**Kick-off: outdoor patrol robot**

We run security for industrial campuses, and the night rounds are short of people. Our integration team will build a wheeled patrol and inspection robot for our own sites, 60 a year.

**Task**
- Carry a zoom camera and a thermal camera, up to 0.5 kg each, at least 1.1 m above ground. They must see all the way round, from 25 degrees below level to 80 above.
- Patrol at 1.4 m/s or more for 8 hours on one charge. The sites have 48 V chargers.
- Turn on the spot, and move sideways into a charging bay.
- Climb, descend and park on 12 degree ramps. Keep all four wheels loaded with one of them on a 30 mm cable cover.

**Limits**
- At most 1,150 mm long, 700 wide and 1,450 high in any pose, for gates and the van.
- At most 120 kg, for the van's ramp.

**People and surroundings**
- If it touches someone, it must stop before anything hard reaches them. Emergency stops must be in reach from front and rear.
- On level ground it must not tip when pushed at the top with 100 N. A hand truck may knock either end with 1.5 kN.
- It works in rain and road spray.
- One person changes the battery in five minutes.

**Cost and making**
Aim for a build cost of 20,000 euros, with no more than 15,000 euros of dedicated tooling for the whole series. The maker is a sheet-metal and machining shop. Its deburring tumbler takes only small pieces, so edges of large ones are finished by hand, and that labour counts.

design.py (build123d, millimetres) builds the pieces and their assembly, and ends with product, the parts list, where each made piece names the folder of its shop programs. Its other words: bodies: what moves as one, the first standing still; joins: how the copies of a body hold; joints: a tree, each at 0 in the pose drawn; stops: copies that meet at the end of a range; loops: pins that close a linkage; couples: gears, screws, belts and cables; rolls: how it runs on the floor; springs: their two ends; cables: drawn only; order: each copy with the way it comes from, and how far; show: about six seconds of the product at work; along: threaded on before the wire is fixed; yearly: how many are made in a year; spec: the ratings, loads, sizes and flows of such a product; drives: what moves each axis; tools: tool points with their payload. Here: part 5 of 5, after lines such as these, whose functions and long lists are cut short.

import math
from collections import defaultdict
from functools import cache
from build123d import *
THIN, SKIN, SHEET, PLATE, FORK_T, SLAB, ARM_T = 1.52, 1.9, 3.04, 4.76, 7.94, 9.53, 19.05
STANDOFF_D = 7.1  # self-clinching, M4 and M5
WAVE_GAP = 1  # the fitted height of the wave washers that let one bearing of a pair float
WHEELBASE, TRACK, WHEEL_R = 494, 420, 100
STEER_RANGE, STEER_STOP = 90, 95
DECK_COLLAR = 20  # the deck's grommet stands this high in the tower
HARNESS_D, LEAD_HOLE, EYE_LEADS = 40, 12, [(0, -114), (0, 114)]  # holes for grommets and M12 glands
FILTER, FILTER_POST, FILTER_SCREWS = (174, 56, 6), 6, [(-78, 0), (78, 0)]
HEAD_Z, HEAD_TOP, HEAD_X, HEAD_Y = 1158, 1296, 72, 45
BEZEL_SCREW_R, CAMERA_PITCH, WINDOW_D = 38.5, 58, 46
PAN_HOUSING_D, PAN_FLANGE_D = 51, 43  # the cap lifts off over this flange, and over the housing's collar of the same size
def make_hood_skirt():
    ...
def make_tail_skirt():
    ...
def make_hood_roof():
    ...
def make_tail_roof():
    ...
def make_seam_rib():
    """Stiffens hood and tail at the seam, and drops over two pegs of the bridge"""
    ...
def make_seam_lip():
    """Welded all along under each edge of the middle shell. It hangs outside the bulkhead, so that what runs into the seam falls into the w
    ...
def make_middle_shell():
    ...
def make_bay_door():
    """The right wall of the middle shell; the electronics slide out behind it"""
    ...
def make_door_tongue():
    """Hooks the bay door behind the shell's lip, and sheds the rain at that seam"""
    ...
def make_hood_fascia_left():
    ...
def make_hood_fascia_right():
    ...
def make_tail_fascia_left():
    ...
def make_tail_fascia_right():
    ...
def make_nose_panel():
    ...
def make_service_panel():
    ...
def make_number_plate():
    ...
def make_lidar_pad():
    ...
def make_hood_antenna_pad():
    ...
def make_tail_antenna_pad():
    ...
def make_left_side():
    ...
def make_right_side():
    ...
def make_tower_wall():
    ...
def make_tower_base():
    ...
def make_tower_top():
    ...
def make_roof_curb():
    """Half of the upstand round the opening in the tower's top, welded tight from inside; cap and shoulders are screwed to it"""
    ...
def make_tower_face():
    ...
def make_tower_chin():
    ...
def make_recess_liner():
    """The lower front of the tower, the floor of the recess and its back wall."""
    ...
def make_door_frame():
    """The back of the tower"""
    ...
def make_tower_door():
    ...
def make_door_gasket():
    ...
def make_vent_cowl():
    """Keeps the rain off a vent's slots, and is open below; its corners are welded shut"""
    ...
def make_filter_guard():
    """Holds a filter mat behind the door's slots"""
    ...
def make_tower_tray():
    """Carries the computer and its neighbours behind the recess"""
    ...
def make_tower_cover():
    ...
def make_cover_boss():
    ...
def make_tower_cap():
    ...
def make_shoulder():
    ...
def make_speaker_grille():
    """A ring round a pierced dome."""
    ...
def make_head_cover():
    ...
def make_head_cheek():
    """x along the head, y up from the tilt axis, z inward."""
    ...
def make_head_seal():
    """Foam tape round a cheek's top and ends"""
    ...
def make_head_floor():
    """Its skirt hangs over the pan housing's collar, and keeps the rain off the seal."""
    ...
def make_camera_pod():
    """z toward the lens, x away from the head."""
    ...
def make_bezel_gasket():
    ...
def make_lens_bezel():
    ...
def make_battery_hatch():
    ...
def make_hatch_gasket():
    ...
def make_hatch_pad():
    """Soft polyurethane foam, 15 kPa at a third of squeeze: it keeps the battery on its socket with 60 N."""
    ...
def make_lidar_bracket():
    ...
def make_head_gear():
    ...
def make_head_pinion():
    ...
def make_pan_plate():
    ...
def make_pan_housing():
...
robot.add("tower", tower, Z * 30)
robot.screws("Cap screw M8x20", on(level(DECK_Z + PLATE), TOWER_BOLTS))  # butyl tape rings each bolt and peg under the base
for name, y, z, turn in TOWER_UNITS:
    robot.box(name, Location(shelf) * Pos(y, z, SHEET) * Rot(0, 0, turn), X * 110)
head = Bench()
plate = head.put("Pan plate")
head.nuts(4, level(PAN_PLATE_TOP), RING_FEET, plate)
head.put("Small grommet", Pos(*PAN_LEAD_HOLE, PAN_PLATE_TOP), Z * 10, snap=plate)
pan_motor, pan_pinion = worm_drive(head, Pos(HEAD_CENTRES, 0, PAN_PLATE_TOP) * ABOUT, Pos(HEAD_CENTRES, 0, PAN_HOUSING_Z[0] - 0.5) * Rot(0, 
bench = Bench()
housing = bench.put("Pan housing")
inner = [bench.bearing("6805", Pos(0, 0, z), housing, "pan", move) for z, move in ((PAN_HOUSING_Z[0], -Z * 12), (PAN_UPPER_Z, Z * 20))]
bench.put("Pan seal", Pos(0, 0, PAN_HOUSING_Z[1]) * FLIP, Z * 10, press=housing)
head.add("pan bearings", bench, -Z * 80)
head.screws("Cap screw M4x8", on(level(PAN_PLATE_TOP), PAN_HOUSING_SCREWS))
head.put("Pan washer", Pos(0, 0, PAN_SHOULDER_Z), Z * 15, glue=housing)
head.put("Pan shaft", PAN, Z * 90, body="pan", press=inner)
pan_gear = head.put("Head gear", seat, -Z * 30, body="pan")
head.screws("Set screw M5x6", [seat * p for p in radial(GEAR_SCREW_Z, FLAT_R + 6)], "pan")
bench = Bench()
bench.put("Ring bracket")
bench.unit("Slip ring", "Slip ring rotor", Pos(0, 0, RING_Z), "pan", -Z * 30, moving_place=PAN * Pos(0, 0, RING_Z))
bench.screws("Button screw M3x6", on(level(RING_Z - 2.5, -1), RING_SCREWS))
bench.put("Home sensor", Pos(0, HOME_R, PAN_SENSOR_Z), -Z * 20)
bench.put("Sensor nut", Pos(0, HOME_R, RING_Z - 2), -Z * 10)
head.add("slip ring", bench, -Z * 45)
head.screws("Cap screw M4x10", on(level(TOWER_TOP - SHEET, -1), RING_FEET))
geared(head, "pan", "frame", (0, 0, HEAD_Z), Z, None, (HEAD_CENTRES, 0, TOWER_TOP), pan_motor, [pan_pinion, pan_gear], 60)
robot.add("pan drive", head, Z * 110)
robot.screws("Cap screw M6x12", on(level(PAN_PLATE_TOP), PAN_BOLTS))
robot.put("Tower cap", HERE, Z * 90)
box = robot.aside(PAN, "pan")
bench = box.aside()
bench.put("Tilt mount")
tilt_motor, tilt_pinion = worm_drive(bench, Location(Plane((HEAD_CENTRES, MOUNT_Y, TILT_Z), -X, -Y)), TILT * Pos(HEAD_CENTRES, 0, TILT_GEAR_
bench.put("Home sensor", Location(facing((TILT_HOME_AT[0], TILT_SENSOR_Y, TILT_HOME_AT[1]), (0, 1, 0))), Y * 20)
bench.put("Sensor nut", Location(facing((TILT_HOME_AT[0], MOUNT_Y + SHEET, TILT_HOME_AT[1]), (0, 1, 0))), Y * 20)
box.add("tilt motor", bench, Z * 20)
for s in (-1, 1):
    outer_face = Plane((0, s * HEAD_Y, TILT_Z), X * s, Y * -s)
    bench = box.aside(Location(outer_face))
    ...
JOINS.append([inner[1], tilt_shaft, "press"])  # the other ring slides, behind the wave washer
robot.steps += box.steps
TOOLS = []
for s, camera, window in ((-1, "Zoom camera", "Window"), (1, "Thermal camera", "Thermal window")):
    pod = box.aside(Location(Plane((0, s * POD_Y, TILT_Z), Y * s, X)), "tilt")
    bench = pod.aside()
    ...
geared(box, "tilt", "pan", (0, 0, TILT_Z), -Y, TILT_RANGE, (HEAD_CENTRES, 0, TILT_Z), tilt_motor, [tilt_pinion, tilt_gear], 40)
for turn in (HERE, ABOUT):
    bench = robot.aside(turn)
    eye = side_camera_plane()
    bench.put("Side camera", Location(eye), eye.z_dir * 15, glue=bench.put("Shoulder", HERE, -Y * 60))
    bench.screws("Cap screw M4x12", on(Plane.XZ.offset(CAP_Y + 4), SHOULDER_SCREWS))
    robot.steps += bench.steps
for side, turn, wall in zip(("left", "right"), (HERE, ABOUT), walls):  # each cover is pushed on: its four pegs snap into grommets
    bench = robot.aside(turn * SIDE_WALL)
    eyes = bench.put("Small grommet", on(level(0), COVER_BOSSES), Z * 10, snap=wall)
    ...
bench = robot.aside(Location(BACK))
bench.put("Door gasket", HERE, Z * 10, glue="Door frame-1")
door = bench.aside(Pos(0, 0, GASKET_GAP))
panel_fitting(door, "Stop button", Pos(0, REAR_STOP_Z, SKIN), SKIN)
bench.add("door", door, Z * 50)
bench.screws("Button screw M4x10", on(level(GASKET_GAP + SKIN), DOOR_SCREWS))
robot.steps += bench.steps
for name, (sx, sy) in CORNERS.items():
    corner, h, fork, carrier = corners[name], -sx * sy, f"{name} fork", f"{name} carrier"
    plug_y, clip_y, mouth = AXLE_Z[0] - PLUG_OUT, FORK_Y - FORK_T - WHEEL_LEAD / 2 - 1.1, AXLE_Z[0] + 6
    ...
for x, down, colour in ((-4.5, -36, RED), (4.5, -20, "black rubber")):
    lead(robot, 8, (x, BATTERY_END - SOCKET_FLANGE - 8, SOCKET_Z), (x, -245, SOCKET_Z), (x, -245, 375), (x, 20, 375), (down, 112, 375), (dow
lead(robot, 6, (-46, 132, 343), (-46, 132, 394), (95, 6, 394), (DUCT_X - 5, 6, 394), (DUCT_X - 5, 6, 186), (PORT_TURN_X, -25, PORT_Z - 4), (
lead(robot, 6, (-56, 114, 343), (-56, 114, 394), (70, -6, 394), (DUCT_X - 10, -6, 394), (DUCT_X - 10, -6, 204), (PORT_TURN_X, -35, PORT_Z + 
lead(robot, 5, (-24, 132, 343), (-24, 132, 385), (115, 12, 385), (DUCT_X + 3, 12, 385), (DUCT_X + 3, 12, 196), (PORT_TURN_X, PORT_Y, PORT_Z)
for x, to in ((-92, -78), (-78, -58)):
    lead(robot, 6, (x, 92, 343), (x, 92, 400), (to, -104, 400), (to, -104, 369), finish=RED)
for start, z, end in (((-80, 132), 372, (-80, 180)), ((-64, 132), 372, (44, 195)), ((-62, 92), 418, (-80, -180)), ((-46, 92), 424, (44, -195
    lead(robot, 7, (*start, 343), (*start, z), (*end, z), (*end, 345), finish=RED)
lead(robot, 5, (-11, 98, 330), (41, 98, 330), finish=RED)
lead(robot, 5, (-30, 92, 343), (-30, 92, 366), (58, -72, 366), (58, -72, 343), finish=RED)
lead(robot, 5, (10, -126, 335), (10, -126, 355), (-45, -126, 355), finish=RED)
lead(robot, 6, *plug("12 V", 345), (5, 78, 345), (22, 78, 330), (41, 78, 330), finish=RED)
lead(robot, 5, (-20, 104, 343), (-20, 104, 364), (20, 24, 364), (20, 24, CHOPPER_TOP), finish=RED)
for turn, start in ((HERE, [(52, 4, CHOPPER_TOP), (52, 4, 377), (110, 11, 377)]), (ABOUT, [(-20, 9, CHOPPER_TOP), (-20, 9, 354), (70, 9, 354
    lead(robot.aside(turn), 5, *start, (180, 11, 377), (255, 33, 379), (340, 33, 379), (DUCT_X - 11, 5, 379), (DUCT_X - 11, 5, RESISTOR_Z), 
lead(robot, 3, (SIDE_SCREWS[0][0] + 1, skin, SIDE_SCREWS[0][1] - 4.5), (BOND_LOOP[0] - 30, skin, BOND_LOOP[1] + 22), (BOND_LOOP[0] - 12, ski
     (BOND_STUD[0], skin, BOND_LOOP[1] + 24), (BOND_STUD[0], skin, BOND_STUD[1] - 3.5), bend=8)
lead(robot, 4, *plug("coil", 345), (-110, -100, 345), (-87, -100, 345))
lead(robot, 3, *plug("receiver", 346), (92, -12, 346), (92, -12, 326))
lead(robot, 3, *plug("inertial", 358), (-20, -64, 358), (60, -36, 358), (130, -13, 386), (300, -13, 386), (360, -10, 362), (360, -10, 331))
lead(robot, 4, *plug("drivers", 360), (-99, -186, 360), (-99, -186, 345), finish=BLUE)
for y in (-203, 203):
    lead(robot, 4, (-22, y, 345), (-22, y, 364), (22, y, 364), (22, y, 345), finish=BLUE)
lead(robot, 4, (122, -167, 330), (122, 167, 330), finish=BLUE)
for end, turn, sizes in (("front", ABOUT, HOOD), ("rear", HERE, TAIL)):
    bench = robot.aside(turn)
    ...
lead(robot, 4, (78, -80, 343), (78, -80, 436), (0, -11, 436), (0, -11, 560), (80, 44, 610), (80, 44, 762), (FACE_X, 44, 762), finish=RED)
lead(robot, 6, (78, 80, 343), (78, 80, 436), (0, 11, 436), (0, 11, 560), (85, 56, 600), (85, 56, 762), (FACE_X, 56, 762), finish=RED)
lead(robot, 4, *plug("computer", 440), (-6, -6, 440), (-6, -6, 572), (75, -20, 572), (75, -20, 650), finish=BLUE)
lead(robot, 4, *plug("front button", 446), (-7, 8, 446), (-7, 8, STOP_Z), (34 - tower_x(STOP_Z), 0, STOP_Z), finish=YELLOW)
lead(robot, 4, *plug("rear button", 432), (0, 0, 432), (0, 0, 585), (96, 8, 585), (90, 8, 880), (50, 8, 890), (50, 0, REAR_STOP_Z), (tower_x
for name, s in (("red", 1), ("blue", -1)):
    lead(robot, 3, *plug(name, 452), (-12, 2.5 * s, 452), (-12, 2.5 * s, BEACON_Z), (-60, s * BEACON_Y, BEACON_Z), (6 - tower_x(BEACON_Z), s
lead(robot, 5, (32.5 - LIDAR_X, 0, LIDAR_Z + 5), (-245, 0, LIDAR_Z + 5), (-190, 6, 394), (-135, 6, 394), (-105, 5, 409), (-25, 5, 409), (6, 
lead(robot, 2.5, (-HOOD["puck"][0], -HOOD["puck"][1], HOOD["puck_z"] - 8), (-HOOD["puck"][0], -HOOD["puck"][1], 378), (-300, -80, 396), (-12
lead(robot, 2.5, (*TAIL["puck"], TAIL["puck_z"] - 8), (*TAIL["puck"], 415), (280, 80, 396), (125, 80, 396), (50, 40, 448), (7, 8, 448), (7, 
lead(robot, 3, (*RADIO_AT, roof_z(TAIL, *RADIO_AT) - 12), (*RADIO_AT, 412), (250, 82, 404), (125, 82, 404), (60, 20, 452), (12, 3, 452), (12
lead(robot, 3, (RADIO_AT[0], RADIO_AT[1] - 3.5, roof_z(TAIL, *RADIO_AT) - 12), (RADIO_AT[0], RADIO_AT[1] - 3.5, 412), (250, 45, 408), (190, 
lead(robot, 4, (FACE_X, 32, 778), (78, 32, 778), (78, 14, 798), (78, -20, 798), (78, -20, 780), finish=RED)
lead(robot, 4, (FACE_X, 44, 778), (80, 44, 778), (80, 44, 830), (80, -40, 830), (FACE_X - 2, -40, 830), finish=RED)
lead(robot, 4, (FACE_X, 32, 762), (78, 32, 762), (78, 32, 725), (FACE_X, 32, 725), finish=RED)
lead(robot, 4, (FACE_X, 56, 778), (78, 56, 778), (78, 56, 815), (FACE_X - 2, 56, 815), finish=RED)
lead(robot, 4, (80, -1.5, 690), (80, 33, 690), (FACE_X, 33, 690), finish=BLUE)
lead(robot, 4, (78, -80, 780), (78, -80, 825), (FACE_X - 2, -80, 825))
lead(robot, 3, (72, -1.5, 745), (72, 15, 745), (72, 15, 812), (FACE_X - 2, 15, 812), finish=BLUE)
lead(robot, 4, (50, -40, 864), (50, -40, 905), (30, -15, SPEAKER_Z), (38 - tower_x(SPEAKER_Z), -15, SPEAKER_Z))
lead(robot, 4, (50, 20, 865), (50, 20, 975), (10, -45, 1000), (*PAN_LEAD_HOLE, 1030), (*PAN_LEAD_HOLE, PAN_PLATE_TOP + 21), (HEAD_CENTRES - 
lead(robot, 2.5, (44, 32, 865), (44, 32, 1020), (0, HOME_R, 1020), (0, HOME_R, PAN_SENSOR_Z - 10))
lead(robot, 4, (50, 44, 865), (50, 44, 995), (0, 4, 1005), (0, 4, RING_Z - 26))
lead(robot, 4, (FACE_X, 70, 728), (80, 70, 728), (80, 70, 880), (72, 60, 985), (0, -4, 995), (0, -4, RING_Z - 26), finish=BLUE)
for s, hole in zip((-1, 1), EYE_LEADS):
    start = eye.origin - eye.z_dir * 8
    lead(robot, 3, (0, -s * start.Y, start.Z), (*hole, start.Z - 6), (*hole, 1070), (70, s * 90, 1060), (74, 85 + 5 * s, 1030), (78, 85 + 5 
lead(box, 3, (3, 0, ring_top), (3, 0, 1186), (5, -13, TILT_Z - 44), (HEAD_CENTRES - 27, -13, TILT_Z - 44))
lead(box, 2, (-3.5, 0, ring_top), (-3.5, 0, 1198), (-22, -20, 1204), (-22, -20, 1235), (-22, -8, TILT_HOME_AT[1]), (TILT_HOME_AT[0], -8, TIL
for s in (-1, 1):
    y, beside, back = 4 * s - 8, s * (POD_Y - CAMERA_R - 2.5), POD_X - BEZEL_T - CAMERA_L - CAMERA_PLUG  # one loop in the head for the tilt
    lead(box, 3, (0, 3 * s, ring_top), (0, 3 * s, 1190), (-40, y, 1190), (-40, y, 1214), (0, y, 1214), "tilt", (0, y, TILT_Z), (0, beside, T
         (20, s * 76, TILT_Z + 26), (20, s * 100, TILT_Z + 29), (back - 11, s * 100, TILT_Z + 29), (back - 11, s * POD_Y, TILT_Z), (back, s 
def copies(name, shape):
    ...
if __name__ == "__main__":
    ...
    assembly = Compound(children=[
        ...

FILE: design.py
        *copies("Servo driver", box_unit("Servo driver")),  # Servo driver
        *copies("Cap screw M4x8", screw("ISO4762", 4, 8)),  # Cap screw M4x8
        *copies("Converter 24 V", box_unit("Converter 24 V")),  # Converter 24 V
        *copies("Converter 12 V", box_unit("Converter 12 V")),  # Converter 12 V
        *copies("Contactor", box_unit("Contactor")),  # Contactor
        *copies("Fuse box", box_unit("Fuse box")),  # Fuse box
        *copies("Radio receiver", box_unit("Radio receiver")),  # Radio receiver
        *copies("Precharge unit", box_unit("Precharge unit")),  # Precharge unit
        *copies("Brake chopper", box_unit("Brake chopper")),  # Brake chopper
        *copies("Tray stud", make_tray_stud()),  # Tray stud
        *copies("Button screw M5x8", screw("ISO7380", 5, 8)),  # Button screw M5x8
        *copies("Inertial unit", box_unit("Inertial unit")),  # Inertial unit
        *copies("Lidar bracket", make_lidar_bracket()),  # Lidar bracket
        *copies("Lidar", make_lidar()),  # Lidar
        *copies("Lidar dome", make_lidar_dome()),  # Lidar dome
        *copies("Cap screw M4x10", screw("ISO4762", 4, 10)),  # Cap screw M4x10
        *copies("Left side", make_left_side()),  # Left side
        *copies("Earth stud", dowel(4, 8, 0.2)),  # Earth stud
        *copies("Earth nut", hex_nut(4, 7, 3.2)),  # Earth nut
        *copies("Right side", make_right_side()),  # Right side
        *copies("Door standoff", sleeve(5, STANDOFF_D, 0, 16)),  # Door standoff
        *copies("Battery", make_battery()),  # Battery
        *copies("Battery hatch", make_battery_hatch()),  # Battery hatch
        *copies("Hatch pad", make_hatch_pad()),  # Hatch pad
        *copies("Hatch gasket", make_hatch_gasket()),  # Hatch gasket
        *copies("Hatch screw", make_hatch_screw()),  # Hatch screw
        *copies("Hood skirt", make_hood_skirt()),  # Hood skirt
        *copies("Seam rib", make_seam_rib()),  # Seam rib
        *copies("Hood roof", make_hood_roof()),  # Hood roof
        *copies("Corner lamp", make_corner_lamp()),  # Corner lamp
        *copies("Hood fascia right", make_hood_fascia_right()),  # Hood fascia right
        *copies("Hood fascia left", make_hood_fascia_left()),  # Hood fascia left
        *copies("Plastics screw", tapping_screw(3.5, 13)),  # Plastics screw
        *copies("Hood antenna pad", make_hood_antenna_pad()),  # Hood antenna pad
        *copies("Positioning antenna", make_positioning_antenna()),  # Positioning antenna
        *copies("Lidar pad", make_lidar_pad()),  # Lidar pad
        *copies("Nose panel", make_nose_panel()),  # Nose panel
        *copies("Ultrasonic sensor", make_ultrasonic_sensor()),  # Ultrasonic sensor
        *copies("Number plate", make_number_plate()),  # Number plate
        *copies("Cap screw M4x12", screw("ISO4762", 4, 12)),  # Cap screw M4x12
        *copies("Tail skirt", make_tail_skirt()),  # Tail skirt
        *copies("Tail roof", make_tail_roof()),  # Tail roof
        *copies("Tail fascia left", make_tail_fascia_left()),  # Tail fascia left
        *copies("Tail fascia right", make_tail_fascia_right()),  # Tail fascia right
        *copies("Tail antenna pad", make_tail_antenna_pad()),  # Tail antenna pad
        *copies("Radio antenna", make_radio_antenna()),  # Radio antenna
        *copies("Blanking plug", make_blanking_plug()),  # Blanking plug
        *copies("Service panel", make_service_panel()),  # Service panel
        *copies("Main switch", make_main_switch()),  # Main switch
        *copies("Panel nut", hex_nut(22, 26, 5)),  # Panel nut
        *copies("Charge socket", make_charge_socket()),  # Charge socket
        *copies("Middle shell", make_middle_shell()),  # Middle shell
        *copies("Seam lip", make_seam_lip()),  # Seam lip
        *copies("Bay door", make_bay_door()),  # Bay door
        *copies("Door tongue", make_door_tongue()),  # Door tongue
        *copies("Tower base", make_tower_base()),  # Tower base
        *copies("Tower wall", make_tower_wall()),  # Tower wall
        *copies("Recess liner", make_recess_liner()),  # Recess liner
        *copies("Tower chin", make_tower_chin()),  # Tower chin
        *copies("Tower face", make_tower_face()),  # Tower face
        *copies("Tower tray", make_tower_tray()),  # Tower tray
        *copies("Door frame", make_door_frame()),  # Door frame
        *copies("Tower top", make_tower_top()),  # Tower top
        *copies("Roof curb", make_roof_curb()),  # Roof curb
        *copies("Cable gland", make_cable_gland()),  # Cable gland
        *copies("Gland nut", hex_nut(12, 17, 4)),  # Gland nut
        *copies("Small grommet", grommet(LEAD_HOLE, SHEET)),  # Small grommet
        *copies("Deck grommet", grommet(HARNESS_D, SKIN + SHEET, DECK_COLLAR)),  # Deck grommet
        *copies("Speaker grille", make_speaker_grille()),  # Speaker grille
        *copies("Speaker", make_speaker()),  # Speaker
        *copies("Stop button", make_stop_button()),  # Stop button
        *copies("Red beacon", make_beacon()),  # Red beacon
        *copies("Button screw M3x6", screw("ISO7380", 3, 6)),  # Button screw M3x6
        *copies("Blue beacon", make_beacon()),  # Blue beacon
        *copies("Computer", box_unit("Computer")),  # Computer
        *copies("Router", box_unit("Router")),  # Router
        *copies("Amplifier", box_unit("Amplifier")),  # Amplifier
        *copies("Stepper driver", box_unit("Stepper driver")),  # Stepper driver
        *copies("Fuse block", box_unit("Fuse block")),  # Fuse block
        *copies("Pan plate", make_pan_plate()),  # Pan plate
        *copies("Clinch nut M6", clinch_nut(6)),  # Clinch nut M6
        *copies("Worm stepper", make_worm_stepper()),  # Worm stepper
        *copies("Worm shaft", make_worm_shaft()),  # Worm shaft
        *copies("Countersunk screw M3x8", screw("ISO10642", 3, 8)),  # Countersunk screw M3x8
        *copies("Head pinion", make_head_pinion()),  # Head pinion
        *copies("Pan housing", make_pan_housing()),  # Pan housing
        *copies("Bearing 6805 outer", bearing(BEARINGS["6805"], True)),  # Bearing 6805 outer
        *copies("Bearing 6805 inner", bearing(BEARINGS["6805"], False)),  # Bearing 6805 inner
        *copies("Pan seal", lip_seal(28, 37, 6)),  # Pan seal
        *copies("Pan washer", sleeve(PAN_FLANGE_D, PAN_HOUSING_D, 0, 4.5)),  # Pan washer
        *copies("Tower cap", make_tower_cap()),  # Tower cap
        *copies("Pan shaft", make_pan_shaft()),  # Pan shaft
        *copies("Head gear", make_head_gear()),  # Head gear
        *copies("Set screw M5x6", screw("ISO4026", 5, 6)),  # Set screw M5x6
        *copies("Ring bracket", make_ring_bracket()),  # Ring bracket
        *copies("Slip ring", make_slip_ring()),  # Slip ring
        *copies("Slip ring rotor", make_slip_ring_rotor()),  # Slip ring rotor
        *copies("Home sensor", make_home_sensor()),  # Home sensor
        *copies("Sensor nut", hex_nut(4, 7, 2)),  # Sensor nut
        *copies("Head floor", make_head_floor()),  # Head floor
        *copies("Tilt mount", make_tilt_mount()),  # Tilt mount
        *copies("Head cheek", make_head_cheek()),  # Head cheek
        *copies("Bearing 6804 outer", bearing(BEARINGS["6804"], True)),  # Bearing 6804 outer
        *copies("Bearing 6804 inner", bearing(BEARINGS["6804"], False)),  # Bearing 6804 inner
        *copies("Countersunk screw M3x16", screw("ISO10642", 3, 16)),  # Countersunk screw M3x16
        *copies("Tilt shaft", make_tilt_shaft()),  # Tilt shaft
        *copies("Tilt stop pin", dowel(4, 14, 0.4)),  # Tilt stop pin
        *copies("Tilt wave washer", sleeve(20.3, 23.5, 0, WAVE_GAP)),  # Tilt wave washer
        *copies("Head seal", make_head_seal()),  # Head seal
        *copies("V-ring", make_v_ring()),  # V-ring
        *copies("Head cover", make_head_cover()),  # Head cover
        *copies("Camera pod", make_camera_pod()),  # Camera pod
        *copies("Bezel gasket", make_bezel_gasket()),  # Bezel gasket
        *copies("Lens bezel", make_lens_bezel()),  # Lens bezel
        *copies("Window", dowel(WINDOW_D, 2, 0.2)),  # Window
        *copies("Thermal window", dowel(WINDOW_D, 2, 0.2)),  # Thermal window
        *copies("Zoom camera", make_camera()),  # Zoom camera
        *copies("Thermal camera", make_camera()),  # Thermal camera
        *copies("Shoulder", make_shoulder()),  # Shoulder
        *copies("Side camera", make_side_camera()),  # Side camera
        *copies("Cap screw M6x12", screw("ISO4762", 6, 12)),  # Cap screw M6x12
        *copies("Tower cover", make_tower_cover()),  # Tower cover
        *copies("Cover boss", make_cover_boss()),  # Cover boss
        *copies("Tower door", make_tower_door()),  # Tower door
        *copies("Door gasket", make_door_gasket()),  # Door gasket
        *copies("Vent cowl", make_vent_cowl()),  # Vent cowl
        *copies("Button screw M4x10", screw("ISO7380", 4, 10)),  # Button screw M4x10
        *copies("Filter standoff", sleeve(4, STANDOFF_D, 0, FILTER_POST)),  # Filter standoff
        *copies("Filter mat", make_filter_mat()),  # Filter mat
        *copies("Filter guard", make_filter_guard()),  # Filter guard
        *copies("Button screw M4x6", screw("ISO7380", 4, 6)),  # Button screw M4x6
    ])

product = {
    "name": "Outdoor patrol robot",
    "yearly": 60,
    "pieces": PIECES,
    "bodies": dict(BODIES),
    "joins": JOINS,
    "joints": JOINTS,
    "stops": STOPS,
    "loops": LOOPS,
    "couples": COUPLES,
    "springs": SPRINGS,
    "drives": DRIVES,
    "tools": TOOLS,
    "rolls": {"along": [-1, 0, 0], "wheels": WHEELS},
    "cables": CABLES,
    "order": robot.steps,
    "show": [
        {"move": {"roll": 250, "pan": 90, "front left suspension": 8}, "seconds": 1},
        {"move": {"roll": 750, "pan": 165, "front left suspension": 0, "rear left suspension": 8}, "seconds": 1.5},
        {"move": {"roll": 900, "tilt": 60, "pan": 120, "rear left suspension": 0}, "seconds": 1},
        {"light": True, "seconds": 0.3},
        {"move": {"tilt": -20, "pan": 215}, "seconds": 0.8},
        {"move": {**{f"{name} steering": STEER_RANGE for name in CORNERS}, "tilt": 0}, "seconds": 0.8},
        {"move": {f"{name} steering": -sx * sy * round(math.degrees(math.atan2(WHEELBASE, TRACK))) for name, (sx, sy) in CORNERS.items()}, "seconds": 0.8},
    ],
    # Of 1680 Wh, 1517 are used. Electronics and lamps take 93 W, the drivers 12, pan and tilt 5 (the worms hold them unpowered);
    # rolling at 1.6 m/s with the brakes held open takes 63 W, for two thirds of a round: 152 W, ten hours; without stops 173 W, 8.8 hours.
    "spec": {"size": [1005, 595, HEAD_TOP], "grams": 100000, "volts": 48, "run_hours": 8},
}
